We need a 300 mm wafer FOUP, the closed front-opening pod that chip fabs use to move wafers between tools. It carries 25 wafers and keeps them clean, and staff must see from outside how many are in it. Plan for 50,000 a year at under 250 dollars each to make. We run moulding presses, a machine shop, a sheet-metal shop and a clean assembly room. Castings, rubber, springs, printed parts, filters and fasteners we can buy.

It has to fit what fabs already own. Sizes are in mm, from the wafers' axis and up from the plane at the load port's pins. Base, SEMI E57: 90° seats with their apex at 14.5, for 12 mm pins at 115 either side and 80 forward, and at 120 back. Robot forks have pins at 0.8 of those places. The port clamps the base's centre with 175 N, and only the seats may bear on the port. Purge nozzles, 25 across, sit at 145 either side, 116 forward. Door, SEMI E62: 365 x 307 about height 166.5, face 166 forward, with two keys at 129 either side that turn 90° with at most 1.7 N m. Slots, SEMI E1.9: first at 44, pitch 10, tips at least 250 apart. Hoist flange, E47.1: 142 square, underside at 330. It must take 2.5 times the full pod's weight. Storage bays are 470 wide.

Gloved people carry it too, so 9.5 kg full at most. Touch wafers only at the rim, with no metal or grease in their space, and drain static charge. They mustn't rattle, but press each one with 3 N at most, whether it's a full lot or a single wafer. Nitrogen purge is 15 l/min with at most 10 mbar inside. Pods get washed in ultrapure water and dried at 60 °C. An upside-down door must not latch.

---

**What the fab fixes, and what loads follow**

The standards fix the seats, door, slots and flange. I choose the structure between them.

- Wafers: 25 x 0.128 kg = 3.2 kg, so the empty pod may weigh 6.3 kg.
- Hoist: a full pod of 8.4 kg gives 8.4 x 9.81 x 2.5 = 206 N. I size for 250 N.
- Port clamp: 175 N down at the centre of the base, between the three seats.
- Door: 10 mbar over 353 x 294 pushes it out with 104 N. The wafers' springs add up to at most 25 x 2.3 = 58 N. That is 41 N on each of four latches, before the folded gasket's push, which must still be worked out.

**A clear shell round a black cassette**

Staff must see the wafers, and charge must drain from them. One material doesn't do both at this price, so a clear polycarbonate (PC) shell encloses a black, dissipative cassette.

| Choice | Taken | Alternative | Why it loses |
|---|---|---|---|
| Shelves | separate supports, moulded sideways | moulded in the shell, drawn forwards | 1° of draft on 126 length thickens a shelf by 4.4; with a 3.2 root, only 2.4 of the pitch is left |
| Shell stiffness | 4 wall, ribbed roof | plain 7 wall | 0.43 m² x 3 mm x 1.2 g/cm³ adds 1.5 kg: 9.9 kg full |
| Base | troughs 56 wide, 16 deep | flat 3 mm deck | 56 x 3³/12 = 126 mm⁴ per strip, against about 4,000 |
| Latch drive | eccentric cam tracks | rack and pinion | 9.7 travel in 90° needs a pitch radius of 6.2; the key slot alone needs 7 |
| Wafer springs | fingers on rocking rails | fingers with fixed ends | four times as stiff: about 9 N per wafer at 1.6 thick; at 1.0 they win, see the weak spots |
| Handles | fixed | folding | fixed ones reach 422 of the 470 allowed, so hinges buy nothing |

**Seating on two sets of pins**

Three V grooves point at the axis. Each is centred at 0.9 of the port pins' places and is 52 long, so port and fork pins both fit, with about 12 or more from a pin's centre to the groove's end. The grooves are separate pieces in dissipative PEEK, because they wear. They hang from a PC coupling plate, whose three troughs lead the clamp's pull to them. I estimate that the centre sinks by 0.9. The sensing pads stand 2 above the port, the shell's conveyor rails 1.

**Holding a wafer by its rim**

Shelf tips are 250.4 apart. Each wafer lies on ridges tilted by 0.6°, so only its edge touches. When the door shuts, a sprung finger with a V pushes the wafer against two flat backstops, which centre it.

A finger is 7 x 1.6 and spans 83.4. At 4 GPa and with free ends, 48 x 4000 x 2.39 / 83.4³ = 0.79 N/mm, and the 2.8 stroke gives 2.2 N. A wafer weighs 1.26 N. The ends are free only while neighbouring fingers bend too; a single wafer meets stiffer rails.

**A door that pulls itself shut**

Each key turns a cam with two tracks of radius 20, set 8 off centre. They move one arm up and one down, from 18.3 to 28, and draw them back again. Latched, the tracks stand on dead centre, so the gasket can't turn the cam. At the steepest part, about 8.63 mm per radian, 1.7 N m gives 1700 / (2 x 8.63) = 98 N per arm before friction.

Ramps 2.4 deep pull the door in. The gasket's lip, 5.5 high, folds into a gap of 4. Lower tips are 28 wide and upper pockets 24, so a reversed door can't latch. Cover and ribbed housing, joined by 20 screws, make a box. Its face sits 0.4 back when unloaded, to allow for bowing. In plain PC I estimate a bow of 0.45 under the wafers alone, and purge pressure adds up to 0.45 x 104/58 = 0.81. So both are moulded in PC with 20% carbon fibre, about four times as stiff: 1.26/4 = 0.31. That makes the door black, but the shell still shows the wafers.

**Breathing without letting dirt in**

Two check valves sit in rubber grommets in the floor, one the other way up. A preload of 0.04 N over a 14 mm seat opens at 2.6 mbar, not counting the poppet's weight. Lift is 1.6 after welding, so 15 l/min passes the 70 mm² gap at 3.6 m/s. Bought filters of 25 cm² lie on the pod's side of the valves, and so also catch what the valves shed.

**Lifting through the roof**

Four screws, 63 N each at 250 N, enter blind bosses; beside the thread these have at least 53 mm² of wall, so 63/53 = 1.2 MPa. A sharp corner in PC can crack and drop the pod, so the roots of the flange's bosses are rounded by 1.5 and those of the shell's bosses for the handles by 1. Two off-centre spigots let the flange fit one way only, and carry the cassette's top. O-rings seal every spigot hole in floor and roof.

**Materials where the price allows them**

PEEK costs more than ten times as much as PC per kilogram. I use it where wafers touch, at the port's pins, at the hoist, in the cams and for the screws in the clean space. At 50,000 a year moulds pay for themselves.

| Pieces | Material | Process and what it asks |
|---|---|---|
| Shell | clear amber PC | injection; core out of the mouth, four slides, 1° draft |
| Two wafer supports | dissipative PEEK | injection; tapered shelves, tapped ends |
| Cassette base and top, coupling plate | dissipative PC | injection; even walls, cored bosses |
| Three grooves, flange | dissipative PEEK | injection; no gate on working faces |
| Door housing, cover, two handles | PC; housing and cover with 20% carbon fibre | injection without slides |
| Two cams | PEEK | injection; clean tracks |
| Four latch arms, two detent springs | acetal | injection |
| Wafer retainer | dissipative PEEK | injection; parted away from wafer faces |
| Valve bodies, caps, info plugs | PC | injection; caps welded ultrasonically |
| Gasket, grommets, poppets | FKM | compression moulding; flash off the sealing faces |
| Valve springs | stainless steel | coiled |

Bought: 34 short and 8 long thread-forming screws, 10 PEEK screws, 6 O-rings, 2 filters and an RFID capsule. Steel screws all end outside the clean space.

**Putting it together**

1. Screw supports to cassette base and top; fit the O-rings.
2. Fit grooves, plugs and tag to the coupling plate. Build the valves.
3. Build the door latched, since a key enters only then. Add gasket and retainer.
4. Carry the cassette into the shell 1.8 above its seat and set it down.
5. Screw on the coupling plate, then the flange, then the cassette's top to the flange from inside, then the handles.
6. Push in grommets, valves and filters. Load wafers and shut the door.

**Check against the brief**

| Target | Result | Verdict |
|---|---|---|
| 25 slots, first 44, pitch 10, tips 250 | tips 250.4 | met as drawn; check moulding shrinkage |
| Seats for both pin sets | apex 14.5 | met |
| Only seats bear at 175 N | 0.9 sink estimated | to be tested |
| Purge nozzle places | ±145, 116 forward; flat foot 38.6 across for the 25 nozzle | met |
| Door size and face | 365 x 307; face 165.6 unloaded, 165.6 + 0.31 = 165.91 estimated with wafers and purge | size met; face to be tested under load |
| Keys 90°, 1.7 N m | 129 either side, 90°; torque unmeasured | places and turn met; torque to be tested |
| Flange size | 142 square, underside 330 | met |
| 2.5 times full weight | 206 N; sized for 250 N | to be tested |
| 470 wide | 422 | met |
| 9.5 kg full | 8.4 kg | met |
| Gloved carrying | finger room about 97 x 28 at its tightest | to be tested with gloves |
| Wafers visible | clear back shows all 25 edges between supports 250.4 apart | met |
| Wafers kept clean | gasket, O-rings and filters | leakage and particles to be tested |
| Rim contact, no metal or grease | ridges, backstops and Vs touch edges only; PEEK screws inside, steel springs behind the filters, no greased piece | met |
| Charge drains | black pieces and floor screws to the pins | to be tested |
| No rattle, 3 N at most | full lot about 1.7 to 2.3 N; top wafer of a part lot about 4 N; single wafer about 8 N | missed for part lots and a single wafer |
| 15 l/min, 10 mbar | about 9 mbar estimated at 20 l/min | to be tested |
| Washing, 60 °C | windows and drains; plastics suit it | to be tested for warp |
| Reversed door | 28 tip, 24 pocket | met |
| 50,000 a year | moulded pieces, which locate each other | not shown; cycle times, press hours and assembly time to be worked out |
| 250 dollars | PC for the large pieces, PEEK only where it works, one valve design used twice | not costed; material, moulding, bought pieces and assembly must be priced before release |

Weak spots that remain:

- Softer fingers would cure the single wafer, but would no longer hold a full lot against its weight. Instead, the rails must be clamped against rocking along their whole length, yet stay free to slide sideways, and the fingers thinned to 1.0: 192 x 4000 x 0.583 / 83.4³ = 0.77 N/mm, or 2.2 N on any wafer, if tests show that the rails don't rock.
- The door's bow takes an estimated 0.31 of the 0.4 allowed, without the gasket's push. If that uses up the rest, the face must sit further back. The bow and the shedding of carbon fibre are still to be tested, and so is whether the beads that hold the retainer, 0.3 proud, leave the mould whole in the stiffer plastic.
- About 7° before its stop, a cam sits near the crest of its detent notch and may not come home. The notches, now 10.9 wide at the cam's rim, must be widened until the spring draws it in from there.
- The cassette top has to follow the roof, which is estimated to rise 1.1 when lifted. Its margin is thin: the top's bending stress and the pull on its two PEEK screws to the flange must be worked out at that rise, and the roof's ribs made taller if either is too high.
- Roof ribs, the floor's bosses and the bosses of coupling plate, door and handles meet the PC walls at sharp corners, and so do the feet of the handles' bars. A crack along a roof rib or in a handle could drop the pod, so the roots of the ribs and those in the handles must be rounded too, and all the rounded roots proved by lifting washed pods. Still to be worked out is a rounding that follows each rib over the raised middle of the roof and ends clear of the roof's rounded edge. The model below still lacks it, the rounded roots in the handles, the wider detent notches and the clamped rails with thinner fingers, and no pod may ship without all four. The rounded roots of the handle mounts are thick and may show sink; a mould-filling study must settle their thickness before the mould is cut.

design.py (build123d, millimetres) builds the pieces and their assembly, and ends with product, the parts list, where each made piece names the folder of its shop programs. Its other words: bodies: what moves as one, the first standing still; joins: how the copies of a body hold; joints: a tree, each at 0 in the pose drawn; after: joints that move first; holds_by: the pair that keeps a setting, or hand, or load; loose: taken away before the rest moves; stops: copies that meet at the end of a range; followers: pushed along until they touch; springs: their two ends; order: each copy with the way it comes from, and how far; show: about six seconds of the product at work; prop: only held or worked on; pushed: stays until it is moved on; bends: pressed aside as the other moves; yearly: how many are made in a year; spec: the ratings, loads, sizes and flows of such a product; turn: leaves its place by turning. Part 1 of 2:

FILE: design.py
"""Front opening unified pod (FOUP) for 25 wafers of 300 mm."""
from functools import cache
from math import atan2, cos, degrees, radians, sin, sqrt, tan

from build123d import *


# The pod's pieces share its datum: the wafers' axis, in the plane at the feet of the load port's pins.
DRAFT, FIT_DRAFT, PLATE, THIN, RIB, DRAIN = 1, 0.6, 3, 2.5, 2, 3
ROOT_R, RIB_ROOT_R, SHELL_ROOT_R = 1.5, 1, 2
UNDERSIDE, PAD_Z = 1, 2  # rails and pads stand this far clear of the port
SCREW, SHORT, LONG, PILOT, TIP_ROOM, CLEAR, BOSS = 3.5, 13, 25, 3, 0.8, 4.4, 8.5  # thread-forming screws, all outside the seal
PEEK_SCREW, PEEK_L, HEAD_SEAT, TAP_DEPTH, TAP_DRILL, DRILL_DEPTH = 4, 10, 2, 9.5, 3.3, 11.5  # M4 screws of PEEK, inside it
SPIGOT_D, SPIGOT_L, SPIGOT_FIT, SPIGOT_FREE, SPIGOT_BOSS = 8, 1.5, 8.2, 9.6, 16  # spigots in the holes through floor and roof
RING_BORE, RING_CORD, RING_GROOVE, RING_DEPTH, RING_BOSS = 11, 1.5, 2, 1.15, 18  # their O-rings

# Wafers and slots, SEMI M1 and E1.9
WAFER_R, WAFER_T, SLOTS, LOADED, PITCH, FIRST_SLOT = 150, 0.775, 25, 14, 10, 44
SLOT_X, POST_X, POST_FRONT, POST_BACK = 151.5, 155.5, -42, 2
BACK_CURVE = [(POST_X, POST_BACK), (149.5, 40), (129, 84)]
SHELF_EDGE = [(125.2, 83), (137.5, 22), (142.5, -41)]
SHELF_SECTION = [(124, -1), (156, -0.4), (156, -3.6), (124, -2.4)]  # x, and z from the wafer's underside
BACKSTOP, CONTACTS_Y = (137.7, 63), (-37, 57)
BACK_RIB = [BACK_CURVE[-1], (130.5, 80), (146, 92.8), (146, 97.2)]  # stands in line with the wafers' push on the backstop
SUPPORT_Z0, SUPPORT_Z1, SUPPORT_BOSSES = 35, 292, [(POST_X, -20), (146, 95)]

# Shell; outlines are width, height and corner radius
WALL, FACE_Y, SEAL_Y, MID_Z = 4, -166, -143, 166.5
FRAME, MOUTH = (388, 325, 26), (367, 309, 18)
HALF_W, FLOOR_Z, ROOF_Z, EDGE_R = 170, 25.5, 303, 8
SIDE_END, BACK_Y, CORNER_R = 95, 164, 25  # the shell's depth
SEAM_Z = 235
CHANNEL_W, CHANNEL_H, CHANNEL_END, CHANNEL_TAPER = 166, 5, 56, 11
RAIL_IN, RAIL_OUT, RAIL_END = 167, 187, 75
MOUNT_Y, MOUNT_Z, MOUNT_R, MOUNT_X = -22, 168, 80, 174
GRIP_ANGLE, GRIP_H, GRIP_SCREW, GRIP_BOSS_H, FINGER_ROOM = 60, 37, 67.5, 7, (102, 50, 28)
POCKET_W, GUIDE_RIB_X, DOOR_PLAY, CHIN_RIB_X = (24, 34), 105, 0.25, 26  # pockets above and below
PORTS, PORT_D, PORT_Z = [(145, -116), (-145, -116)], 33, 6

# Cassette and coupling plate
BASE_R, BASE_FRONT, BASE_BOSS_Z, EMBOSS_AT, DRUM_R, DRUM_Z = 163, -138, 40, 0.93, 42.5, 302.5
BASE_BACK, BASE_WINDOW = 103, (190, 140, 40)  # they let wash water and air reach the floor
BRIDGE = [(30, -15), (140, POST_FRONT), (161, POST_FRONT), (161, 8), (153, 102), (137, 102), (115, 89)]
DECK_Z, SKIRT_Z, COUPLING_R, COUPLING_FRONT, COUPLING_CORNER = 19, 4, 160, -137.5, 40
BEAM_W, BEAM_Z, BEAM_FLOOR, HUB_R, CLAMP_R, DECK_RIBS, SPINE_X, HEAD_Z = 56, 3, 3.5, 38, 19, (-108, 20), 27, 12.5
FLOOR_SCREWS = [(s * x, y) for x, y in ((132, -44), (132, 56)) for s in (1, -1)]  # outside the robot's lane
PLATE_SCREWS, WELL_D, WELL_Z = [(s * x, y) for x, y in ((34, -123), (48, 8)) for s in (1, -1)], 14.5, 10.5  # beside the hold-downs
PINS, APEX_Z = [(115, -80), (-115, -80), (0, 120)], 14.5  # SEMI E57
GROOVE_AT, GROOVE_L, GROOVE_EAR, EAR_Z, GROOVE_PEG, PEG_D = 0.9, 52, 19, 9, 21, 3  # they also take the secondary pins, at 0.8 of PINS
SENSING_PADS = [(45, -75), (-45, -75), (90, 50), (-90, 50), (0, 53), (48, -108), (-48, -108)]
INFO_PADS, INFO_Z, PAD_D, PLUG_D = [(42, 135), (-68, 122), (-42, 135), (68, 122)], 11, 18, 8
PLUG_HEAD, PLUG_SLIT, BARB = 12, 4.4, 0.5
FORK_HOLES, FORK_D, HOLD_DOWN_W, HOLD_DOWN_Y = [(135, 0), (-135, 0)], 11, 57, -112
TAG_D, TAG_L, TAG_Y, TAG_Z = 3.85, 23, 146, 22

# Robot flange, SEMI E47.1
FLANGE_W, FLANGE_Z, FLANGE_TOP, SEAT_Z, NECK_R, CONE_D = 142, 330, 338, 327, 50, 35
NOTCHES, NOTCH_DEPTH = [(0, 30, -50), (0,), (0, 50), (0, 30)], 5.7  # front, right, back, left
ROOF_SCREWS, ROOF_HEAD_Z = [(x, y) for x in (27, -27) for y in (27, -27)], 334.5
ROOF_SPIGOTS, SPIGOT_Z = [(30, 8), (-30, 8)], DRUM_Z - 2  # off centre, so that the flange fits one way only
ROOF_RIBS, ROOF_RIB_Z = (-60, -27, -9, 8, 27, 60), 315

# Purge valves and filters
VALVE_D, VALVE_H, VALVE_Z, LEDGE_R, GATE_R, FILTER_H = 27, 14, 6.5, 10.5, 8.5, 6.5
SEAT_H, SEAT_R, POPPET_T, LIFT, CAP_T, CAP_D, CAP_H = 3.5, 7, 1.5, 2, 2, 23.5, 3.2
SPRING_D, SPRING_WIRE, SPRING_L = 8.5, 0.3, VALVE_H - CAP_T - SEAT_H - POPPET_T

# Door, SEMI E62. Its pieces count x and y from its middle, and z outward from its inner face
DOOR, DOOR_T, COVER_T, RECESS, RECESS_Z = (365, 307, 17), 18.6, 2.5, (100, 254, 2), 7
DOOR_Y = FACE_Y + DOOR_T + 0.4
KEY_X, KEY_SLOT, PIN_HOLE, PIN_DEPTH, REGISTER, LEAD_IN = 129, (14, 5.3), 9.5, 12, (70, -105), 0.7
GASKET, GASKET_W, GASKET_BEAD, GASKET_RIB, GASKET_H = (353, 294, 12), 3, 1.4, 2.5, 5.5
LIP_REACH = 4.2
CAM_R, CAM_Z, CAM_T, HUB_D, STOP_D, STOP_ANGLE, KEY_TURN = 36, 7.6, 3, 19, 7, -30, 90
TRACK_R, TRACK_OFFSET, FOLLOWER_D = 20, 8, 5
ARM_Z, ARM_T, TIP_Y, GUIDE_Y, PLAY = 11, 4, 153, 52, 0.3
ARM_W, TIP_W = (20, 16), (20, 28)  # upper and lower arms differ, so that a door that is upside down can't be latched
RAMP = [(0, 2.4), (1.8, 1.1), (6, 0)]  # back from the tip, and depth: a lead-in, then a flat wedge
LEAF_X, LEAF_L, LEAF_T, LEAF_PUSH, DETENT, DETENT_W = -41, 70, 1.2, 0.5, 2.5, 13
GRID_X, GRID_Y, RIM_SCREW_X = (30, 60, 106), (60, 141), 170  # the housing's ribs; the cover is screwed on where they cross
RETAINER_Z, RAIL_W, LEDGE_W, FINGER_T, FINGER_W, FINGER_PUSH = 4.2, 8, 3, 1.6, 7, 2.8
HOOKS_Y, HOOK_W, HOOK_REACH, EDGE_PUSH = (-90, 0, 90), 8, 0.3, 0.3
DOOR_TRAVEL, WAFER_TRAVEL = 110, 340

COVER_Z, COVER_SEAT, DECK_UNDER = DOOR_T - COVER_T, DOOR_T - 3.3, DECK_Z - PLATE
FOLLOWER_IN, FOLLOWER_OUT = sqrt(TRACK_R**2 - TRACK_OFFSET**2), TRACK_R + TRACK_OFFSET
SLOT_Z = [FIRST_SLOT + k * PITCH for k in range(SLOTS)]
STACK = Pos(Y=(SLOT_Z[0] + SLOT_Z[-1] + WAFER_T) / 2 - MID_Z)  # the middle of the wafers, on the door
SUPPORT_SCREWS = [(s * x, y) for x, y in SUPPORT_BOSSES for s in (1, -1)]
FLOOR = Pos(0, SEAL_Y, FLOOR_Z) * Rot(X=DRAFT)
ROOF = Pos(0, SEAL_Y, ROOF_Z) * Rot(X=-DRAFT)
FRONT = Pos(Z=MID_Z) * Rot(X=90)  # z runs forward, out of the mouth
SPOKES = [Rot(Z=degrees(atan2(y, x))) for x, y in PINS]
GROOVES = [Pos(GROOVE_AT * x, GROOVE_AT * y) * spoke for (x, y), spoke in zip(PINS, SPOKES)]
EMBOSSES = [Pos(EMBOSS_AT * x, EMBOSS_AT * y) * spoke for (x, y), spoke in zip(PINS[:2], SPOKES)]
GROOVE_SCREWS = [groove * Pos(0, y) for groove in GROOVES for y in (GROOVE_EAR, -GROOVE_EAR)]
MOUNTS = [Pos(s * MOUNT_X, MOUNT_Y, MOUNT_Z) * Rot(Y=s * 90) * Rot(Z=s * (90 - GRIP_ANGLE)) for s in (1, -1)]
HALVES, FLIP, KEYS = [Rot(Z=0), Rot(Z=180)], Rot(X=180), [(KEY_X, 0), (-KEY_X, 0)]
COVER_SCREWS = [(u * x, v * y) for xs, y in zip(((*GRID_X[1:], RIM_SCREW_X), GRID_X[::2]), GRID_Y) for x in xs for u in (1, -1) for v in (1, -1)]
UP, CUT, KEEP = (Align.CENTER, Align.CENTER, Align.MIN), Mode.SUBTRACT, Mode.INTERSECT


def grown(outline, by):
    width, height, radius = outline
    return width + 2 * by, height + 2 * by, radius + by


def on_slope(slope, x, y):
    """The place on the drafted floor or roof that lies plumb with (x, y)."""
    return slope * Pos(x, (y - slope.position.Y) / cos(radians(DRAFT)))


def rect(width, height, radius=0):
    with BuildSketch() as sketch:
        RectangleRounded(width, height, radius) if radius else Rectangle(width, height)
    return sketch.sketch


def disc(d):
    with BuildSketch() as sketch:
        Circle(d / 2)
    return sketch.sketch


def oblong(length, width):
    with BuildSketch() as sketch:
        SlotOverall(length, width)
    return sketch.sketch


def inset(outline, by):
    with BuildSketch() as sketch:
        add(outline)
        offset(amount=-by)
    return sketch.sketch


def both_sides(points):
    """An outline that is symmetric about x = 0, from its right half."""
    return [*points, *[(-x, y) for x, y in reversed(points)]]


def boss(d, z0, z1, mode=Mode.ADD, draft=DRAFT):
    """A round boss or pocket, d across at z0, that narrows toward z1."""
    with Locations(Pos(Z=z0) * Rot(X=180 * (z1 < z0))):
        Cone(d / 2, d / 2 - abs(z1 - z0) * tan(radians(draft)), abs(z1 - z0), align=UP, mode=mode)


def bore(d, z0, z1, mode=CUT):
    """A straight hole, or a pin."""
    with Locations((0, 0, min(z0, z1))):
        Cylinder(d / 2, abs(z1 - z0), align=UP, mode=mode)


def pilot(z0, z1):
    """The blind hole that a screw forms its thread in."""
    boss(PILOT, z0, z1, CUT, FIT_DRAFT)


def drafted(outline, z0, z1, draft=DRAFT):
    """A pad, rib or pocket with that outline at z0, that narrows toward z1."""
    face = outline.face() if (outline.face().normal_at().Z > 0) == (z1 > z0) else -outline.face()
    return Solid.extrude_taper(Pos(Z=z0) * face, (0, 0, z1 - z0), draft)


def prism(outline, z0, z1):
    return Solid.extrude(Pos(Z=z0) * outline.face(), (0, 0, z1 - z0))


def level(body, z):
    """The body's edges that lie at that height."""
    return body.edges().filter_by_position(Axis.Z, z - 0.01, z + 0.01).filter_by(Plane.XY)


def rounded(body, z, radius):
    """That pad or pocket, with its edges at height z rounded."""
    return body.fillet(radius, level(body, z))


def section(plane, length, *points):
    """A bar of that section, centred on the plane."""
    with BuildPart() as bar:
        with BuildSketch(plane):
            Polygon(*points, align=None)
        extrude(amount=length / 2, both=True)
    return bar.part


def turned(*points):
    """A solid of revolution through (r, z) points."""
    with BuildPart() as body:
        with BuildSketch(Plane.XZ):
            Polygon(*points, align=None)
        revolve(axis=Axis.Z)
    return body.part


def ring(r0, r1, z0, z1):
    """A round rib, r0 to r1 at z0, that thins toward z1."""
    lean = abs(z1 - z0) * tan(radians(FIT_DRAFT))
    return turned((r0, z0), (r1, z0), (r1 - lean, z1), (r0 + lean, z1))


def tapped_hole():
    """The M4 thread for a PEEK screw, from z = 0 upward."""
    r, drill = PEEK_SCREW / 2, TAP_DRILL / 2
    return turned((0, 0), (r, 0), (r, TAP_DEPTH), (drill, TAP_DEPTH), (drill, DRILL_DEPTH), (0, DRILL_DEPTH + 1))


def screw_seat():
    """The hole for a PEEK screw that points up, and the room for its head below z = 0."""
    r = BOSS / 2
    return turned((0, HEAD_SEAT + 1), (CLEAR / 2, HEAD_SEAT + 1), (CLEAR / 2, 0), (r, 0), (r + 0.2, -10), (0, -10))


def ring_groove():
    """An O-ring's groove, above z = 0. The ring is stretched over its inner wall, and so stays in."""
    r = RING_BORE / 2 + 0.1
    return turned((r, -0.5), (r + RING_GROOVE, -0.5), (r + RING_GROOVE, RING_DEPTH), (r, RING_DEPTH))


def spigot(length, d=SPIGOT_D):
    """A locating peg with a lead-in, from z = 0 upward."""
    r = d / 2 - length * tan(radians(FIT_DRAFT))
    return turned((0, 0), (d / 2, 0), (r, length - 0.5), (r - 0.5, length), (0, length))


def tub(wall):
    """The shell's body, that far outside its inner skin."""
    front = SEAL_Y - 2
    x0, x1 = (HALF_W - (y - SEAL_Y) * tan(radians(DRAFT)) for y in (front, SIDE_END))
    with BuildPart() as body:
        with BuildSketch() as plan:
            with BuildLine():
                Polyline((x1, SIDE_END), (x0, front), (-x0, front), (-x1, SIDE_END))
                ThreePointArc((-x1, SIDE_END), (0, BACK_Y), (x1, SIDE_END))
            make_face()
            fillet(plan.vertices().group_by(Axis.Y)[-1], CORNER_R)
            if wall:
                offset(amount=wall, kind=Kind.INTERSECTION)
        extrude(amount=FLANGE_Z, dir=(0, 0, 1))
        split(bisect_by=Plane(FLOOR).offset(-wall), keep=Keep.TOP)
        split(bisect_by=Plane(ROOF).offset(wall), keep=Keep.BOTTOM)
        skins = body.faces().sort_by(Axis.Z)
        fillet([e for f in (skins[0], skins[-1]) for e in f.edges() if e.center().Y > SEAL_Y], EDGE_R + wall)
    return body.part


def channel(wall):
    """Raised in the roof for the cassette's drum, that far outside the inner skin."""
    with BuildSketch() as plan:
        with Locations((0, -6 - wall)):
            Trapezoid(CHANNEL_W + 2 * wall, CHANNEL_END - SEAL_Y + 2 * wall, 90 - CHANNEL_TAPER, align=(Align.CENTER, Align.MIN))
    return rounded(drafted(plan.sketch, -1, CHANNEL_H + wall, 15), CHANNEL_H + wall, SHELL_ROOT_R)


@cache
def shell_room():
    """The inside of the shell and of its door frame."""
    with BuildPart() as room:
        with Locations(FRONT):
            add(drafted(rect(*MOUTH), -SEAL_Y, 5 - FACE_Y, -DRAFT))
        fillet(room.faces().sort_by(Axis.Y)[-1].edges(), 1)
        add([tub(0), ROOF * channel(0)])
        rib = section(Plane.YZ, 4, (SEAL_Y, -3), (SEAL_Y, 0.35), (FACE_Y + 3, 0), (FACE_Y - 3, -2.5))
        rib &= Rot(X=90) * drafted(rect(3.5, 10), -SEAL_Y, 5 - FACE_Y)
        for side in range(4):  # two ribs on each side, with a lead-in, centre the door
            edge = DOOR[1 - side % 2] / 2 + DOOR_PLAY
            with Locations(*[Pos(Z=MID_Z) * Rot(Y=90 * side) * Pos(x, 0, -edge) for x in (GUIDE_RIB_X, -GUIDE_RIB_X)]):
                add(rib, mode=CUT)
    return room.part


def pocket_outlines(width):
    """A latch pocket, and the collar round it."""
    with BuildSketch() as pocket:
        with BuildLine():
            Polyline((width / 2, 10), (width / 2, -0.8), (-width / 2, -0.8), (-width / 2, 10))
            ThreePointArc((-width / 2, 10), (0, 15), (width / 2, 10))
        make_face()
        collar = offset(amount=2.5, mode=Mode.PRIVATE)
        with Locations((7, -1), (-7, -1)):  # two ribs, which the latch tip bears on
            Rectangle(3, 2, mode=CUT)
    return pocket.sketch, collar


@cache
def shell_outside():
    rim = MOUTH[1] / 2 + WALL
    with BuildPart() as raised:  # the channel, blended into the roof round it
        add(channel(WALL))
        add(prism(Pos(0, 96) * rect(220, 220), 0, WALL))
        fillet(level(raised, WALL) & raised.edges(Select.NEW), SHELL_ROOT_R + 0.5)
    with BuildPart() as shell:
        steps = [(FACE_Y, FRAME), (FACE_Y + WALL - 0.5, FRAME), (FACE_Y + WALL, grown(MOUTH, WALL)),
                 (SEAL_Y + 1.5, grown(MOUTH, WALL)), (SEAL_Y + WALL - 0.5, grown(MOUTH, WALL / 2)),
                 (SEAL_Y + WALL + 0.2, (2 * HALF_W, ROOF_Z - FLOOR_Z - WALL, EDGE_R + WALL))]
        for y, outline in steps:  # stepped door frame
            with BuildSketch(Plane(FRONT).offset(-y)):
                RectangleRounded(*outline)
        loft(ruled=True)
        fillet(shell.edges().filter_by_position(Axis.Y, FACE_Y + WALL - 0.1, FACE_Y + WALL + 0.1), SHELL_ROOT_R)
        add(tub(WALL) + ROOF * raised.part)
        fillet(shell.edges(Select.NEW), SHELL_ROOT_R)
        add(prism(Pos(0, BACK_Y) * rect(280, 100), SEAM_Z - 1, SEAM_Z + 1) - tub(WALL - 0.6), mode=CUT)  # seam across the back

        for angle, width in zip((0, 180), POCKET_W):  # latch pockets, open to the outside
            pocket, collar = pocket_outlines(width)
            with Locations(*[Pos(x, FACE_Y + WALL, MID_Z) * Rot(Y=angle) for x in (KEY_X, -KEY_X)]):
                add(drafted(collar, rim - 1, FRAME[1] / 2 - 0.5))
                add(drafted(pocket, rim - WALL - 1, FRAME[1] / 2 + 1, -DRAFT), mode=CUT)
        with Locations((CHIN_RIB_X, SEAL_Y - 10), (-CHIN_RIB_X, SEAL_Y - 10)):
            add(drafted(rect(2.5, 22), MID_Z - rim + 1, MID_Z - FRAME[1] / 2 + 0.5))

        rail = section(Plane.XZ.offset(-(FACE_Y + RAIL_END) / 2), RAIL_END - FACE_Y,
                       (RAIL_IN + 0.4, UNDERSIDE), (RAIL_OUT, UNDERSIDE), (RAIL_OUT, UNDERSIDE + 3), (RAIL_IN + 3.5, UNDERSIDE + 3.8),
                       (RAIL_IN + 3.5, FLOOR_Z + 9), (RAIL_IN - 0.2, FLOOR_Z + 16))
        rail = rounded(rail, UNDERSIDE + 3.8, SHELL_ROOT_R)
        rail = rail.split(Plane((RAIL_IN - 1, RAIL_END - 1, 0), z_dir=(1, 1, 0)), Keep.BOTTOM)
        add([rail, rail.mirror(Plane.YZ)])  # conveyor rails
        add(ring(COUPLING_R + 1, COUPLING_R + 4, FLOOR_Z + 10, DECK_UNDER))
        for at in PINS:  # these bosses stand on the couplings
            with Locations(at):
                boss(10, FLOOR_Z + 4, DECK_Z)
                boss(5, DECK_Z, on_slope(FLOOR, *at).position.Z - WALL, CUT)
        holes = [disc(SPIGOT_FIT), oblong(SPIGOT_FREE, SPIGOT_FIT), disc(SPIGOT_FREE), disc(SPIGOT_FREE)]
        for at, hole in zip(FLOOR_SCREWS, holes):  # a hole and a slot locate the cassette from above and the coupling plate from below
            with Locations(at):
                boss(SPIGOT_BOSS, FLOOR_Z + 4, DECK_Z)
                add(prism(hole, DECK_Z, FLOOR_Z + 6), mode=CUT)
        with Locations(*PLATE_SCREWS):  # blind bosses tie the coupling plate to the floor
            boss(BOSS, FLOOR_Z, WELL_Z + THIN)
            pilot(WELL_Z + THIN, WELL_Z + SHORT + TIP_ROOM)
        with Locations(*PORTS):
            boss(PORT_D + 6.5, FLOOR_Z, PORT_Z)
        with Locations(*[(s * (RAIL_IN - 3), PORTS[0][1] + 11) for s in (1, -1)]):  # webs from the ports to the rails
            add(drafted(rect(9, RIB), FLOOR_Z + 2, PORT_Z + 2))
        with Locations(*PORTS):
            boss(PORT_D + 0.3, PORT_Z, FLOOR_Z + 3, CUT)

        for places, d in ((ROOF_SCREWS, BOSS + 1), (ROOF_SPIGOTS, SPIGOT_BOSS + 0.5)):  # the flange's bosses, with rounded roots
            with Locations(*places):
                boss(d, ROOF_Z + CHANNEL_H, SEAT_Z)
            fillet(shell.edges(Select.NEW), ROOT_R)
        with Locations(*[(0, y) for y in ROOF_RIBS]):  # roof ribs, and then the bosses' blind holes and spigot holes
            add(drafted(rect(2 * HALF_W - 18, PLATE), ROOF_Z - 1, ROOF_RIB_Z))
        with Locations(*[(0, y) for _, y in ROOF_SCREWS[:2]]):
            add(drafted(rect(72, THIN), ROOF_RIB_Z, SEAT_Z - 1))
        with Locations(*ROOF_SCREWS):
            pilot(SEAT_Z, ROOF_HEAD_Z - LONG - TIP_ROOM)
            boss(CLEAR, SEAT_Z, SEAT_Z - 4, CUT)
        with Locations(*ROOF_SPIGOTS):
            boss(SPIGOT_FIT + 0.4, SEAT_Z, ROOF_Z + CHANNEL_H, CUT, FIT_DRAFT)
            bore(SPIGOT_FIT, ROOF_Z, SEAT_Z)

        with Locations(*MOUNTS):  # round handle mounts, which stand out of the wall
            add(ring(MOUNT_R - WALL, MOUNT_R, -WALL - 1, GRIP_BOSS_H - 1))
            fillet(shell.edges(Select.NEW), RIB_ROOT_R)
            with PolarLocations(MOUNT_R - WALL - 3, 6, 30):  # the handle's disc bears on these ribs
                add(drafted(rect(8, THIN), -WALL - 1, 0))
            with Locations((GRIP_SCREW, 0), (-GRIP_SCREW, 0)):
                boss(BOSS, -WALL, GRIP_BOSS_H)
                fillet(shell.edges(Select.NEW), RIB_ROOT_R)
                pilot(GRIP_BOSS_H, GRIP_BOSS_H + PLATE - SHORT - TIP_ROOM)
    return shell.part


def make_shell():
    with BuildPart() as shell:
        add(shell_outside())
        add(shell_room(), mode=CUT)
    return shell.part


@cache
def shelf_plan():
    with BuildSketch() as plan:
        with BuildLine():
            Polyline(SHELF_EDGE[-1], (POST_X, POST_FRONT), BACK_CURVE[0])
            ThreePointArc(*BACK_CURVE)
            Line(BACK_CURVE[-1], SHELF_EDGE[0])
            ThreePointArc(*SHELF_EDGE)
        make_face()
    return plan.sketch


@cache
def backstop_plan():
    """The rear column: its flat face touches the wafers' edges."""
    with BuildSketch() as plan:
        Polygon(SHELF_EDGE[0], BACKSTOP, (POST_X, BACKSTOP[1] - 2), (POST_X, SIDE_END), (SHELF_EDGE[0][0], SIDE_END), align=None)
        add(shelf_plan(), mode=KEEP)
    return plan.sketch


def support_ends():
    """The right support's screw bosses; z runs into the hole."""
    return [Pos(*at) * end for at in SUPPORT_BOSSES for end in (Pos(Z=SUPPORT_Z0), Pos(Z=SUPPORT_Z1) * FLIP)]


@cache
def make_support_right():
    with BuildPart() as shelf:
        add(section(Plane.XZ, 200, *SHELF_SECTION))
        with Locations(*[Pos(sqrt(WAFER_R**2 - y**2), y) * Rot(Y=-FIT_DRAFT) for y in CONTACTS_Y]):  # only the wafer's edge lies on these ridges
            add(section(Plane.YZ, 32, (-2.2, -1.5), (2.2, -1.5), (0.7, 0), (-0.7, 0)))
        add(prism(shelf_plan(), -5, 1), mode=KEEP)
    with BuildSketch() as post:
        Polygon((POST_X, POST_FRONT), (POST_X, POST_BACK), (SLOT_X, POST_BACK - 0.15), (SLOT_X, POST_FRONT + 0.15), align=None)
    with BuildSketch() as rib:
        Polygon(*BACK_RIB, align=None)
    with BuildSketch() as gusset:  # fills the corner between the rib and its boss
        with Locations(SUPPORT_BOSSES[1]):
            Polygon((0, 0), (-4, -4.4), (0, -BOSS / 2), align=None)
    with BuildSketch() as band:
        add(shelf_plan())
        add(Pos(-PLATE, 0) * shelf_plan(), mode=CUT)
        add(Pos(POST_X, (POST_BACK + BACKSTOP[1]) / 2) * rect(60, BACKSTOP[1] - POST_BACK + 4), mode=KEEP)
    with BuildPart() as support:
        add([prism(plan.sketch, SUPPORT_Z0, SUPPORT_Z1) for plan in (post, rib)])
        add(prism(backstop_plan(), SUPPORT_Z0 - PLATE, SUPPORT_Z1 + PLATE))  # its ends plug into base and top
        add([prism(band.sketch, SUPPORT_Z0, SLOT_Z[0] - 2), prism(band.sketch, SLOT_Z[-1] + 3, SUPPORT_Z1)])
        with Locations(*[(0, 0, z) for z in SLOT_Z]):
            add(shelf.part)
        add([prism(gusset.sketch, z, z + DRILL_DEPTH + 2) for z in (SUPPORT_Z0, SUPPORT_Z1 - DRILL_DEPTH - 2)])
        with Locations(*support_ends()):
            add(turned((0, 0), (BOSS / 2, 0), (BOSS / 2, DRILL_DEPTH + 2), (0, DRILL_DEPTH + 3.5)))
            add(tapped_hole(), mode=CUT)
    return support.part


def make_support_left():
    return make_support_right().mirror(Plane.YZ)


def support_sockets(z0, z1, seat):
    """The slots and screw holes that take both supports."""
    slot = prism(inset(backstop_plan(), -0.1), z0, z1)
    add([slot, slot.mirror(Plane.YZ)], mode=CUT)
    with Locations(*[Pos(*at) * seat for at in SUPPORT_SCREWS]):
        add(screw_seat(), mode=CUT)


BASE_SEAT, TOP_SEAT = Pos(Z=SUPPORT_Z0 - HEAD_SEAT), Pos(Z=SUPPORT_Z1 + HEAD_SEAT) * FLIP


def make_cassette_base():
    under, (x, y) = SUPPORT_Z0 - PLATE, SUPPORT_BOSSES[1]
    with BuildSketch() as outline:
        Circle(BASE_R)
        add(Pos(0, (BASE_FRONT + BASE_BACK) / 2) * rect(2 * BASE_R + 2, BASE_BACK - BASE_FRONT), mode=KEEP)
        fillet(outline.vertices().group_by(Axis.Y)[0], 20)
        add(Pos(0, BASE_BACK - 30) * rect(2 * (x + BASE_BACK - y), 60, BASE_BACK - y))
        add(rect(*BASE_WINDOW), mode=CUT)
    with BuildPart() as base:
        add(prism(outline.sketch, under, SUPPORT_Z0))
        chamfer(base.faces().sort_by(Axis.Z)[-1].outer_wire().edges(), 0.8)
        for places, length, width in ((EMBOSSES, 54, 22), ([(0, BASE_FRONT + 20)], 76, 20)):  # embossed over couplings and hold-down
            with Locations(*places):
                add(drafted(rect(length, width, 6), SUPPORT_Z0, SUPPORT_Z0 + 1.2, 45))
                add(drafted(rect(length - 3, width - 3, 4.5), under, under + 1.2, 45), mode=CUT)
        with Locations(*FLOOR_SCREWS):  # blind feet: each drops into a hole of the floor, and seals round it with an O-ring
            boss(RING_BOSS, under, FLOOR_Z - 1)
            boss(BOSS, SUPPORT_Z0, BASE_BOSS_Z)
        with Locations(*FLOOR_SCREWS[:2]), PolarLocations(RING_BOSS / 2 - 1.5, 6):  # these core out the taller feet, and drain past them
            bore(5, under, SUPPORT_Z0)
        split(bisect_by=Plane(FLOOR), keep=Keep.TOP)
        for foot in [on_slope(FLOOR, *at) for at in FLOOR_SCREWS]:
            add(foot * ring_groove(), mode=CUT)
            with Locations(foot.position):
                add(Pos(Z=0.5) * FLIP * spigot(SPIGOT_L + 0.5))
                pilot(-SPIGOT_L, HEAD_Z + LONG + TIP_ROOM - foot.position.Z)
        support_sockets(under, SUPPORT_Z0, BASE_SEAT)
    return base.part


def make_cassette_top():
    top = SUPPORT_Z1 + PLATE
    with BuildPart() as bridge:
        add(prism(disc(4 * BASE_R), SUPPORT_Z1, top))
        add(ring(DRUM_R - PLATE, DRUM_R, top, DRUM_Z))
        fillet(level(bridge, top).sort_by(SortBy.RADIUS)[:2], ROOT_R)
        with BuildSketch(Plane.XY.offset(SUPPORT_Z1)):
            Polygon(*both_sides(BRIDGE), align=None)
            Circle(DRUM_R)
            RectangleRounded(30, 2 * (DRUM_R - PLATE) - 8, 12, mode=CUT)  # windows for wash water and drying air
            with GridLocations(180, 0, 2, 1), Locations((0, 32)):
                RectangleRounded(64, 40, 12, mode=CUT)
        extrude(amount=DRUM_Z - SUPPORT_Z1, mode=KEEP)
        with Locations(*ROOF_SPIGOTS):  # sockets for the flange's spigots
            boss(13.5, top, DRUM_Z)
            bore(SPIGOT_D + 0.05, SPIGOT_Z, DRUM_Z)
            add(Pos(Z=SPIGOT_Z - HEAD_SEAT) * screw_seat(), mode=CUT)
        support_sockets(SUPPORT_Z1, top, TOP_SEAT)
    return bridge.part


def beam_ends():
    return [spoke * Pos(GROOVE_AT * sqrt(x**2 + y**2) - GROOVE_L / 2 - 4.5, 0) for (x, y), spoke in zip(PINS, SPOKES)]


def beams(wall):
    """Three hollow beams, that far inside their skin, lead the centre hold-down's pull to the couplings."""
    with BuildSketch() as star:
        for end in beam_ends():
            with Locations(end * Pos(-wall, 0)):
                Rectangle(end.position.length - wall, BEAM_W - 2 * wall, align=(Align.MAX, Align.CENTER))
        Circle(HUB_R - wall)
    return star.sketch


def coupling_cups():
    """Places, outline and height of the cups that hang from the coupling plate."""
    return [(SENSING_PADS, disc(PAD_D), PAD_Z), (INFO_PADS, disc(PAD_D), INFO_Z), (FORK_HOLES, disc(FORK_D + 10), SKIRT_Z),
            ([(0, HOLD_DOWN_Y)], rect(HOLD_DOWN_W, 26, 4), BEAM_Z)]


def make_coupling_plate():
    x, y = COUPLING_R * cos(radians(COUPLING_CORNER)), -COUPLING_R * sin(radians(COUPLING_CORNER))
    with BuildSketch() as outline:
        with BuildLine():
            ThreePointArc((x, y), (0, COUPLING_R), (-x, y))
            ThreePointArc((-x, y), (0, COUPLING_FRONT), (x, y))
        make_face()
    ribs = [Pos(0, DECK_RIBS[0]) * rect(130, RIB), Pos(0, DECK_RIBS[1]) * rect(2 * COUPLING_R, RIB),
            *[Pos(x, -COUPLING_R / 2) * rect(RIB, COUPLING_R) for x in (SPINE_X, -SPINE_X)],
            *[spoke * Pos(COUPLING_R / 2, s * (BEAM_W - RIB) / 2) * rect(COUPLING_R, RIB) for spoke in SPOKES for s in (1, -1)]]
    cell_floor, pads = BEAM_Z + BEAM_FLOOR, [Pos(*at) * disc(PAD_D) for at in SENSING_PADS]
    cells = [*(beams(THIN) - disc(2 * HUB_R) - pads).faces(), disc(2 * (HUB_R - THIN)) - disc(2 * (CLAMP_R + THIN)), disc(2 * CLAMP_R)]
    with BuildPart() as plate:
        add(drafted(outline.sketch, DECK_Z, SKIRT_Z))
        add(drafted(inset(outline.sketch, THIN), DECK_UNDER, UNDERSIDE, -DRAFT), mode=CUT)
        add([drafted(rib & inset(outline.sketch, THIN / 2), DECK_UNDER, SKIRT_Z) for rib in ribs])
        add(drafted(beams(0), DECK_UNDER, BEAM_Z))
        add([Pos(*at) * drafted(cup, DECK_UNDER, z) for places, cup, z in coupling_cups() for at in places])
        fillet(level(plate, DECK_UNDER), ROOT_R)
        add([rounded(drafted(cell, DECK_Z, cell_floor), cell_floor, ROOT_R) for cell in cells], mode=CUT)
        for places, cup, z in coupling_cups():
            with Locations(*places):
                add(rounded(drafted(inset(cup, THIN), DECK_Z, z + THIN), z + THIN, RIB_ROOT_R), mode=CUT)
        with Locations(*PLATE_SCREWS):  # wells for the floor's bosses
            boss(WELL_D, DECK_UNDER, WELL_Z)
            boss(WELL_D - 2 * THIN, DECK_Z, WELL_Z + THIN, CUT)
        drains = [*[end * Pos(-10, 0) for end in beam_ends()], Pos(0, -(HUB_R + CLAMP_R) / 2)]
        with Locations(*drains, *[Pos(x, y + 4.5) for x, y in SENSING_PADS]):
            bore(DRAIN, UNDERSIDE, DECK_Z)
        with Locations(*INFO_PADS):
            bore(PLUG_D, INFO_Z, DECK_Z)
        with Locations(*FORK_HOLES):
            bore(FORK_D, UNDERSIDE, DECK_Z)
        add(prism(oblong(34, 16), UNDERSIDE, DECK_Z), mode=CUT)  # centre and front hold-down: the port's clamp hooks over their ledges
        add(prism(Pos(0, HOLD_DOWN_Y + 3) * rect(36, 12, 2), UNDERSIDE, DECK_Z), mode=CUT)
        with Locations(*FLOOR_SCREWS):
            boss(BOSS, DECK_UNDER, HEAD_Z)
            add(Pos(Z=DECK_Z) * spigot(PLATE))
        with Locations(*FLOOR_SCREWS, *PLATE_SCREWS):
            bore(CLEAR + 0.4, WELL_Z, DECK_Z + PLATE)
        with Locations(*GROOVE_SCREWS):
            boss(BOSS, DECK_UNDER, EAR_Z)
            pilot(EAR_Z, DECK_Z)
        with Locations(*[groove * Pos(x, 0) for groove in GROOVES for x in (GROOVE_PEG, -GROOVE_PEG)]):
            bore(PEG_D + 0.25, DECK_UNDER, DECK_Z)
        with Locations((0, TAG_Y)):  # cradle of the RFID capsule, which the shell's floor closes
            add(drafted(rect(TAG_L + 4.5, TAG_D + 4, 2), DECK_Z, TAG_Z + TAG_D))
            add(drafted(rect(TAG_L + 1, TAG_D + 0.5), TAG_Z + TAG_D, DECK_Z), mode=CUT)
            with GridLocations(TAG_L / 2, 0, 2, 1):
                add(drafted(rect(1.5, TAG_D + 2), DECK_Z, TAG_Z))
            bore(DRAIN, DECK_UNDER, DECK_Z)
    return plate.part


def make_groove():  # 90 degree coupling groove, SEMI E57, which is screwed on from below
    half = APEX_Z - PAD_Z
    with BuildPart() as groove:
        add(section(Plane.YZ, 2 * GROOVE_L, (-half - 3.5, PAD_Z), (half + 3.5, PAD_Z), (2, DECK_UNDER), (-2, DECK_UNDER)))
        add(drafted(rect(GROOVE_L + 5, 2 * half + 5), PAD_Z, DECK_UNDER, 3), mode=KEEP)
        add(drafted(rect(2.5, 2 * GROOVE_EAR), PAD_Z, EAR_Z))
        with Locations((0, GROOVE_EAR), (0, -GROOVE_EAR)):
            boss(11.5, PAD_Z, EAR_Z)
            boss(7.2, PAD_Z, EAR_Z - PLATE, CUT)
            bore(CLEAR, PAD_Z, EAR_Z)
        with Locations((GROOVE_PEG, 0), (-GROOVE_PEG, 0)):
            add(turned((0, DECK_UNDER), (PEG_D / 2, DECK_UNDER), (PEG_D / 2, DECK_Z - 1), (PEG_D / 2 - 0.5, DECK_Z - 0.5), (0, DECK_Z - 0.5)))
        vee = section(Plane.YZ, 2 * GROOVE_L, (-half, PAD_Z), (half, PAD_Z), (0, APEX_Z))
        add(vee & drafted(rect(GROOVE_L, 4 * half), PAD_Z, DECK_UNDER, 3), mode=CUT)
    return groove.part


def make_info_plug():  # sets an info pad low
    stem, hook = PLUG_D / 2 - 0.1, INFO_Z + THIN + 0.2
    with BuildPart() as plug:
        add(turned((0, INFO_Z), (stem, INFO_Z), (stem, hook), (stem + BARB, hook), (stem + BARB, hook + 0.4), (stem - 0.4, hook + 2), (0, hook + 2)))
        add(drafted(rect(4.6, 2 * PLUG_D), INFO_Z, hook + 2), mode=KEEP)
        boss(PLUG_HEAD, PAD_Z, INFO_Z)
        add(drafted(rect(2 * PLUG_HEAD, PLUG_SLIT), hook + 2, PAD_Z + 2), mode=CUT)  # two legs, which snap through the pad
    return plug.part


def make_robot_flange():
    half, top, tip = FLANGE_W / 2, FLANGE_Z + 3.5, FLANGE_TOP - 10
    with BuildSketch() as outline:
        Rectangle(FLANGE_W, FLANGE_W)
        chamfer(outline.vertices(), 12)
        for side, notches in enumerate(NOTCHES):
            with Locations(*[Rot(Z=90 * side) * Pos(x, -half) for x in notches]):
                RegularPolygon(NOTCH_DEPTH, 4, mode=CUT)
    with BuildPart() as flange:
        add(drafted(outline.sketch, FLANGE_Z, top))
        add(drafted(rect(122, 122, 10), top, FLANGE_TOP))
        add(drafted(rect(117, 117, 7.5), FLANGE_TOP, top), mode=CUT)
        for angle in (0, 90):
            add(drafted(Rot(Z=angle) * rect(120, 2.4), top, FLANGE_TOP))
        add(ring(NECK_R - PLATE, NECK_R, FLANGE_Z, ROOF_RIB_Z + 1))  # the neck stops short of the roof, and drains
        add(turned((0, FLANGE_TOP), (CONE_D / 2 + 1, FLANGE_TOP), (CONE_D / 2 + 1.2, FLANGE_Z + 3), (CONE_D / 2 - 2, FLANGE_Z + 2), (CONE_D / 2 - 9, tip - 2.5), (0, tip - 2.5)))
        boss(CONE_D, FLANGE_TOP, tip, CUT, 45)
        with Locations(*ROOF_SCREWS):
            boss(BOSS + 1, FLANGE_Z, SEAT_Z)
            boss(BOSS + 1, top, ROOF_HEAD_Z)
            bore(CLEAR, SEAT_Z, ROOF_HEAD_Z)
        with Locations(*ROOF_SPIGOTS):  # two closed spigots pass through the roof, locate the flange and hold the cassette's top
            boss(RING_BOSS, FLANGE_Z, SEAT_Z)
            add(Pos(Z=SEAT_Z) * ring_groove(), mode=CUT)
            add(Pos(Z=SEAT_Z) * FLIP * spigot(SEAT_Z - SPIGOT_Z, SPIGOT_D + 0.4))
            add(Pos(Z=SPIGOT_Z) * tapped_hole(), mode=CUT)
            boss(4, top, SPIGOT_Z + DRILL_DEPTH + PLATE + 1, CUT)
        with GridLocations(104, 104, 2, 2):
            bore(2 * DRAIN, FLANGE_Z, top)
        bore(DRAIN, tip - 2.5, tip)
    return flange.part


def grip(wall):
    """The handle's bar, that far inside its skin."""
    with BuildPart() as bar:
        add(drafted(rect(118 - 2 * wall, 34 - 2 * wall, 12 - wall), 0, GRIP_H - wall, 4))
        fillet(bar.faces().sort_by(Axis.Z)[-1].edges(), 7 - wall)
    return bar.part


def grip_room():
    with BuildPart() as room:
        add(grip(PLATE))
        add(drafted(rect(*FINGER_ROOM[:2], 8), -1, FINGER_ROOM[2], 5))
    return room.part


def make_handle():
    with BuildPart() as handle:
        bore(2 * (MOUNT_R - WALL - 0.3), 0, PLATE, Mode.ADD)  # the disc sits in the shell's ring
        add(grip(0))
        add(grip_room(), mode=CUT)
        rims = handle.edges().filter_by(Axis.X).filter_by_position(Axis.Z, FINGER_ROOM[2] - 0.1, FINGER_ROOM[2] + 0.1)
        fillet(rims, 1.3)  # the fingers hook round these edges
        with Locations((GRIP_SCREW, 0), (-GRIP_SCREW, 0)):
            boss(BOSS + 5.5, PLATE, GRIP_BOSS_H + PLATE)
            boss(BOSS + 0.8, 0, GRIP_BOSS_H, CUT)
            bore(CLEAR, 0, GRIP_BOSS_H + PLATE)
    return handle.part


def make_grommet():
    """Its lips hold it in the floor, and valve and filter in it; one bead seals on each. The port's nozzle seals on its flat foot."""
    barrel, inside, lip = PORT_D / 2 - 0.3, VALVE_D / 2, on_slope(FLOOR, *PORTS[0]).position.Z
    valve_top = VALVE_Z + VALVE_H
    catch = valve_top + FILTER_H - 0.2
    bead = [(0, -1.5), (1, -0.5), (1, 0.5), (0, 1.5)]
    beads = [(inside - 0.5 * u, middle - z) for middle in (valve_top + FILTER_H / 2, valve_top - 4) for u, z in bead]
    return turned((4, PAD_Z + 0.5), (barrel + 3.1, PAD_Z + 0.5), (barrel + 3.1, PORT_Z), (barrel, PORT_Z),
                  *[(barrel + 0.7 * u, valve_top - 4 + z) for u, z in bead],
                  (barrel, lip), (barrel + 1.8, lip), (barrel + 1.8, lip + 0.6), (barrel, lip + 2.6), (inside + 0.3, lip + 2.6),
                  (inside - 1, catch + 0.8), (inside - 1, catch), (inside, catch), *beads,
                  (inside, VALVE_Z), (LEDGE_R, VALVE_Z), (LEDGE_R, VALVE_Z - 1.5), (4, VALVE_Z - 1.5))


def make_valve_body():
    r, seat, step, floor = VALVE_D / 2, CAP_D / 2 + 0.1, VALVE_H - CAP_H, SEAT_H - 0.8
    with BuildPart() as body:
        add(turned((LEDGE_R, 0), (r - 0.15, 0), (r, VALVE_H / 2), (r - 0.15, VALVE_H), (seat + 0.2, VALVE_H), (seat, VALVE_H - 0.5), (seat, step), (10.8, step),
                   (10.6, floor), (SEAT_R + 1.3, floor), (SEAT_R + 0.5, SEAT_H), (SEAT_R, SEAT_H), (SEAT_R - 0.5, floor), (SEAT_R - 0.5, 1), (LEDGE_R - 0.2, 1)))
        add(drafted(Pos(GATE_R + 1, 0) * oblong(5, 3), 1, 0, 5))  # a lug for the gate, inside the ring that grommet or filter bears on
    return body.part


def make_valve_cap():  # welded ultrasonically; drawn as moulded, standing on the 0.4 ridge that the weld melts
    r, under, stop, ridge = CAP_D / 2, VALVE_H - CAP_T, SEAT_H + POPPET_T + LIFT, VALVE_H - CAP_H
    with BuildPart() as cap:
        add(turned((1.75, VALVE_H), (r, VALVE_H), (r, ridge + 0.4), (r - 0.35, ridge), (r - 0.5, ridge), (r - 0.85, ridge + 0.4),
                   (r - 1.6, ridge + 0.4), (r - 1.7, under), (3.6, under), (3.4, stop), (1.65, stop)))
        with PolarLocations(7.2, 8):
            bore(3.5, under, VALVE_H)
    return cap.part


def make_poppet():
    top = SEAT_H + POPPET_T
    return turned((0, SEAT_H), (SEAT_R + 1.5, SEAT_H), (SEAT_R + 1.5, top), (1.4, top), (1.4, top + 5.5), (1, top + 6), (0, top + 6))


def make_valve_spring():
    r = SPRING_D / 2
    return turned((r - SPRING_WIRE, 0), (r, 0), (r, SPRING_L), (r - SPRING_WIRE, SPRING_L))


def door_recess():
    """The stepped hollow in the door's inner face: the retainer lies on its ledges, and the fingers swing into its middle."""
    width, length, radius = RECESS
    middle = drafted(rect(width - 2 * LEDGE_W, length - 1, radius), RETAINER_Z, RECESS_Z)
    return STACK * (drafted(rect(*RECESS), 0, RETAINER_Z) + rounded(middle, RECESS_Z, RIB_ROOT_R))


def rim_notches():
    """Where the latch tips leave the door."""
    return [Pos(*key) * half * Pos(Y=DOOR[1] / 2 - 1) * drafted(rect(tip + PLAY, 8), ARM_Z, DOOR_T + 1, -3)
            for key in KEYS for half, tip in zip(HALVES, TIP_W)]


def pin_cups(wall):
    """Places and outlines of the slot and the hole for the port's registration pins, that far outside their skin. The slot points at the hole."""
    place, d = Pos(*REGISTER) * Rot(Z=degrees(atan2(REGISTER[1], REGISTER[0]))), PIN_HOLE + 2 * wall
    return [(place, oblong(d + 3, d)), (HALVES[1] * place, disc(d))]


def door_ribs():
    """Screwed to these ribs, the cover makes a stiff box of the door. They stop short of it, so that wash water runs out."""
    length, stub, t = DOOR[1] - PLATE, 34, 2.2
    ribs = [rect(2 * GRID_X[1], t)]
    for s in (1, -1):
        ribs += [Pos(s * x, 0) * rect(t, length) for x in GRID_X[:2]] + [Pos(0, s * y) * rect(2 * GRID_X[2], t) for y in GRID_Y]
        for v in (1, -1):
            ribs += [Pos(s * GRID_X[2], v * (length / 2 + GRID_Y[0]) / 2) * rect(t, length / 2 - GRID_Y[0]),
                     Pos(s * (DOOR[0] - PLATE - stub) / 2, v * GRID_Y[0]) * rect(stub, t)]
    return ribs


def make_door_housing():
    arm_floor, leaf_x, catch = ARM_Z - 0.1, KEY_X + LEAF_X, RETAINER_Z - FINGER_T - 0.1
    with BuildPart() as door:
        add(drafted(rect(*DOOR), DOOR_T, 0))
        add(drafted(rect(*grown(DOOR, -PLATE)), DOOR_T, PLATE), mode=CUT)
        add(STACK * drafted(rect(*grown(RECESS, 4.5)), PLATE, RECESS_Z + PLATE, 30))
        add([drafted(rib, PLATE, COVER_Z - PLATE) for rib in door_ribs()])
        fillet(level(door, PLATE), RIB_ROOT_R)
        add(door_recess(), mode=CUT)
        with Locations(*[STACK * half * Pos(RECESS[0] / 2, y) for half in HALVES for y in HOOKS_Y]):  # the retainer snaps behind these beads
            add(section(Plane.XZ, HOOK_W, (0.5, 0.3), (0, 0.3), (-HOOK_REACH, catch - 0.8), (-HOOK_REACH, catch - 0.2), (0, catch), (0.5, catch)))
        for by in (GASKET_W / 2 + 1.6, -GASKET_W / 2):  # two ribs make the gasket's groove
            add(prism(rect(*grown(GASKET, by)) - rect(*grown(GASKET, by - 1.6)), -GASKET_RIB, 0))
        for (place, outside), (_, socket) in zip(pin_cups(2 * RIB + 0.1), pin_cups(RIB + 0.1)):  # sockets that locate the cover
            add(place * drafted(outside, PLATE, 8))
            add(place * drafted(socket, COVER_Z, PLATE, FIT_DRAFT), mode=CUT)
        with Locations(*COVER_SCREWS):
            boss(BOSS, PLATE, COVER_Z - PLATE)
            pilot(COVER_Z, COVER_SEAT - SHORT - TIP_ROOM)
        with Locations(*HALVES):
            with Locations(Pos(KEY_X, 0) * Rot(Z=STOP_ANGLE) * Pos(CAM_R, 0)):
                boss(STOP_D, PLATE, CAM_Z + CAM_T, draft=FIT_DRAFT)  # stop peg
                boss(STOP_D - 2 * RIB, CAM_Z + CAM_T, PLATE, CUT)
            with Locations((leaf_x, LEAF_L / 2 - 1), (leaf_x, 1 - LEAF_L / 2)):
                add(drafted(rect(6, 7, 1), PLATE, ARM_Z))
            add(drafted(Pos(leaf_x, 0) * rect(LEAF_T + 0.2, LEAF_L + 0.4), PLATE, DOOR_T, -FIT_DRAFT), mode=CUT)
        with Locations(*KEYS):
            add(ring((HUB_D + PLAY) / 2, HUB_D / 2 + 2.2, PLATE, CAM_Z - 0.1))
            for y, width in zip((GUIDE_Y, -GUIDE_Y), ARM_W):
                add(drafted(Pos(0, y) * rect(width + 8, 2.4), PLATE, COVER_Z))
                add(drafted(Pos(0, y) * rect(width + PLAY, 4), arm_floor, DOOR_T, -FIT_DRAFT), mode=CUT)
        add(rim_notches(), mode=CUT)
    return door.part


def make_door_cover():
    arm_top, cup_floor = ARM_Z + ARM_T + PLAY, DOOR_T - PIN_DEPTH
    with BuildPart() as cover:
        with BuildSketch(Plane.XY.offset(COVER_Z)):
            RectangleRounded(*grown(DOOR, -PLATE - PLAY))
            with GridLocations(DOOR[0] - 50, DOOR[1] - 2 * PLATE, 2, 2):  # notches at the corners drain the door
                Circle(5, mode=CUT)
            with Locations(*KEYS):
                Rectangle(*KEY_SLOT, rotation=90, mode=CUT)
                for side, tip in zip((1, -1), TIP_W):  # tabs that close the rim's notches
                    with Locations((0, side * (DOOR[1] / 2 - 3))):
                        Rectangle(tip, 6)
        extrude(amount=COVER_T)
        with Locations(*KEYS):
            add(drafted(rect(*(size + 2 * LEAD_IN for size in reversed(KEY_SLOT))), DOOR_T, DOOR_T - LEAD_IN, 45), mode=CUT)
            add(ring((HUB_D + PLAY) / 2, HUB_D / 2 + 1.8, COVER_Z, COVER_Z - 2))
            with Locations(*[(0, s * y) for y in (GUIDE_Y - 8, DOOR[1] / 2 - 2) for s in (1, -1)]):  # pads over the arms
                add(prism(rect(min(ARM_W), RIB), arm_top, COVER_Z))
        for (place, cup), (_, hole), (_, mouth) in zip(pin_cups(RIB), pin_cups(0), pin_cups(LEAD_IN)):  # closed, in a plain face for the suction cups
            add(place * drafted(cup, COVER_Z, cup_floor - RIB, FIT_DRAFT))
            add([place * drafted(hole, DOOR_T, cup_floor, FIT_DRAFT), place * drafted(mouth, DOOR_T, DOOR_T - 1, 45)], mode=CUT)
        with Locations(*COVER_SCREWS):
            boss(11.5, COVER_Z, COVER_Z - PLATE)
            boss(7.2, DOOR_T, COVER_SEAT, CUT)
            bore(CLEAR, COVER_Z - PLATE, COVER_Z)
    return cover.part


def make_latch_cam():
    floor, top = PLATE + PLAY, COVER_Z - PLAY
    with BuildPart() as cam:
        with BuildSketch(Plane.XY.offset(CAM_Z)):
            Circle(CAM_R)
            for half in HALVES:  # eccentric tracks, on dead centre when latched
                track = CenterArc((TRACK_OFFSET, 0), TRACK_R, -3, degrees(atan2(FOLLOWER_IN, -TRACK_OFFSET)) + 6, mode=Mode.PRIVATE)
                add(half * SlotArc(track, FOLLOWER_D + PLAY, mode=Mode.PRIVATE), mode=CUT)
            SlotArc(CenterArc((0, 0), CAM_R, STOP_ANGLE, -KEY_TURN, mode=Mode.PRIVATE), STOP_D, mode=CUT)  # its ends meet the stop peg
            with PolarLocations(CAM_R, 2, 180 - KEY_TURN, KEY_TURN, endpoint=True):  # notches wider than the key's backlash
                Polygon((-DETENT, 0), (0, -DETENT_W / 2), (0, DETENT_W / 2), align=None, mode=CUT)
        extrude(amount=CAM_T)
        boss(HUB_D, CAM_Z, floor, draft=FIT_DRAFT)
        boss(HUB_D, CAM_Z + CAM_T, top, draft=FIT_DRAFT)
        boss(HUB_D - 3.6, top, floor + 2.5, CUT, FIT_DRAFT)
        with Locations((0, KEY_SLOT[1] / 2 + 0.9), (0, -KEY_SLOT[1] / 2 - 0.9)):  # the key drives these two walls
            add(drafted(rect(15.4, 1.8), floor + 2.5, top, FIT_DRAFT))
    return cam.part

def make_latch_arm(lower):
    tip, top, shank, end = TIP_Y - FOLLOWER_IN, ARM_Z + ARM_T, ARM_W[lower], TIP_W[lower]
    side = [(4.5, -4.5), (shank / 2, 10), *[(shank / 2, tip - 50), (end / 2, tip - 30)] * lower, (end / 2, tip)]
    with BuildSketch() as outline:
        Polygon(*both_sides(side), align=None)
    with BuildPart() as arm:
        add(drafted(outline.sketch, ARM_Z, top))
        with BuildSketch(Plane.XY.offset(top)):  # cored out between three ribs
            add(inset(outline.sketch, 1.6))
            with Locations((0, tip / 2 - 2)):
                Rectangle(end, tip - 16, mode=KEEP)
                Rectangle(1.6, tip, mode=CUT)
        extrude(amount=-1.5, mode=CUT)
        add(section(Plane.YZ, 2 * end, *[(tip - y, top - z) for y, z in RAMP], (tip, top)), mode=CUT)  # draws the door onto its gasket
        boss(FOLLOWER_D, ARM_Z, CAM_Z + 0.2, draft=FIT_DRAFT)
        boss(2.4, top, ARM_Z, CUT)
    return arm.part


def leaf_line():
    """The cam's side of the detent spring."""
    face, nose = LEAF_T / 2, DETENT - CAM_R - LEAF_X + LEAF_PUSH
    foot = nose - face + 0.5
    return [(-LEAF_L / 2, face), (-foot, face), (-0.5, nose), (0.5, nose), (foot, face), (LEAF_L / 2, face)]


def make_detent():  # leaf spring whose nose drops into the cam's notches
    line = leaf_line()
    foot, back = line[-2][0] - 0.5, -LEAF_T / 2
    return section(Plane.XZ, COVER_Z - PLATE - PLAY, *line, (LEAF_L / 2, back), (foot, back), (0, foot + back), (-foot, back), (-LEAF_L / 2, back))


def gasket_sweep(*points):
    """That section (outward from the groove's middle, z), run round the door."""
    with BuildPart() as gasket:
        with BuildSketch(Plane.XZ):
            Polygon(*[(GASKET[0] / 2 + u, z) for u, z in points], align=None)
        sweep(path=rect(*GASKET).wire())
    return gasket.part


def make_gasket():  # a foot that is pressed into the groove, and a lip, drawn free, that folds on the frame
    bead = GASKET_W / 2 + 0.3
    foot = [(0.5, 0), (bead, -0.5), (bead, -GASKET_BEAD), (0.8, -GASKET_BEAD - 0.3)]
    lip = [(0.9, 0.3 - GASKET_RIB), (LIP_REACH, -GASKET_H), (LIP_REACH - 1.1, -GASKET_H), (-0.5, 0.2 - GASKET_RIB)]
    return gasket_sweep(*foot, *lip, *[(-u, z) for u, z in reversed(foot)])


def finger_line():
    """The wafers' side of a retainer finger. It is bowed by half its stroke, so that it bends without thrusting on its rails."""
    root, x = RETAINER_Z - FINGER_T, RECESS[0] / 2 - PLAY - RAIL_W
    return [(-x, root), (-6, root - FINGER_PUSH / 2), (6, root - FINGER_PUSH / 2), (x, root)]
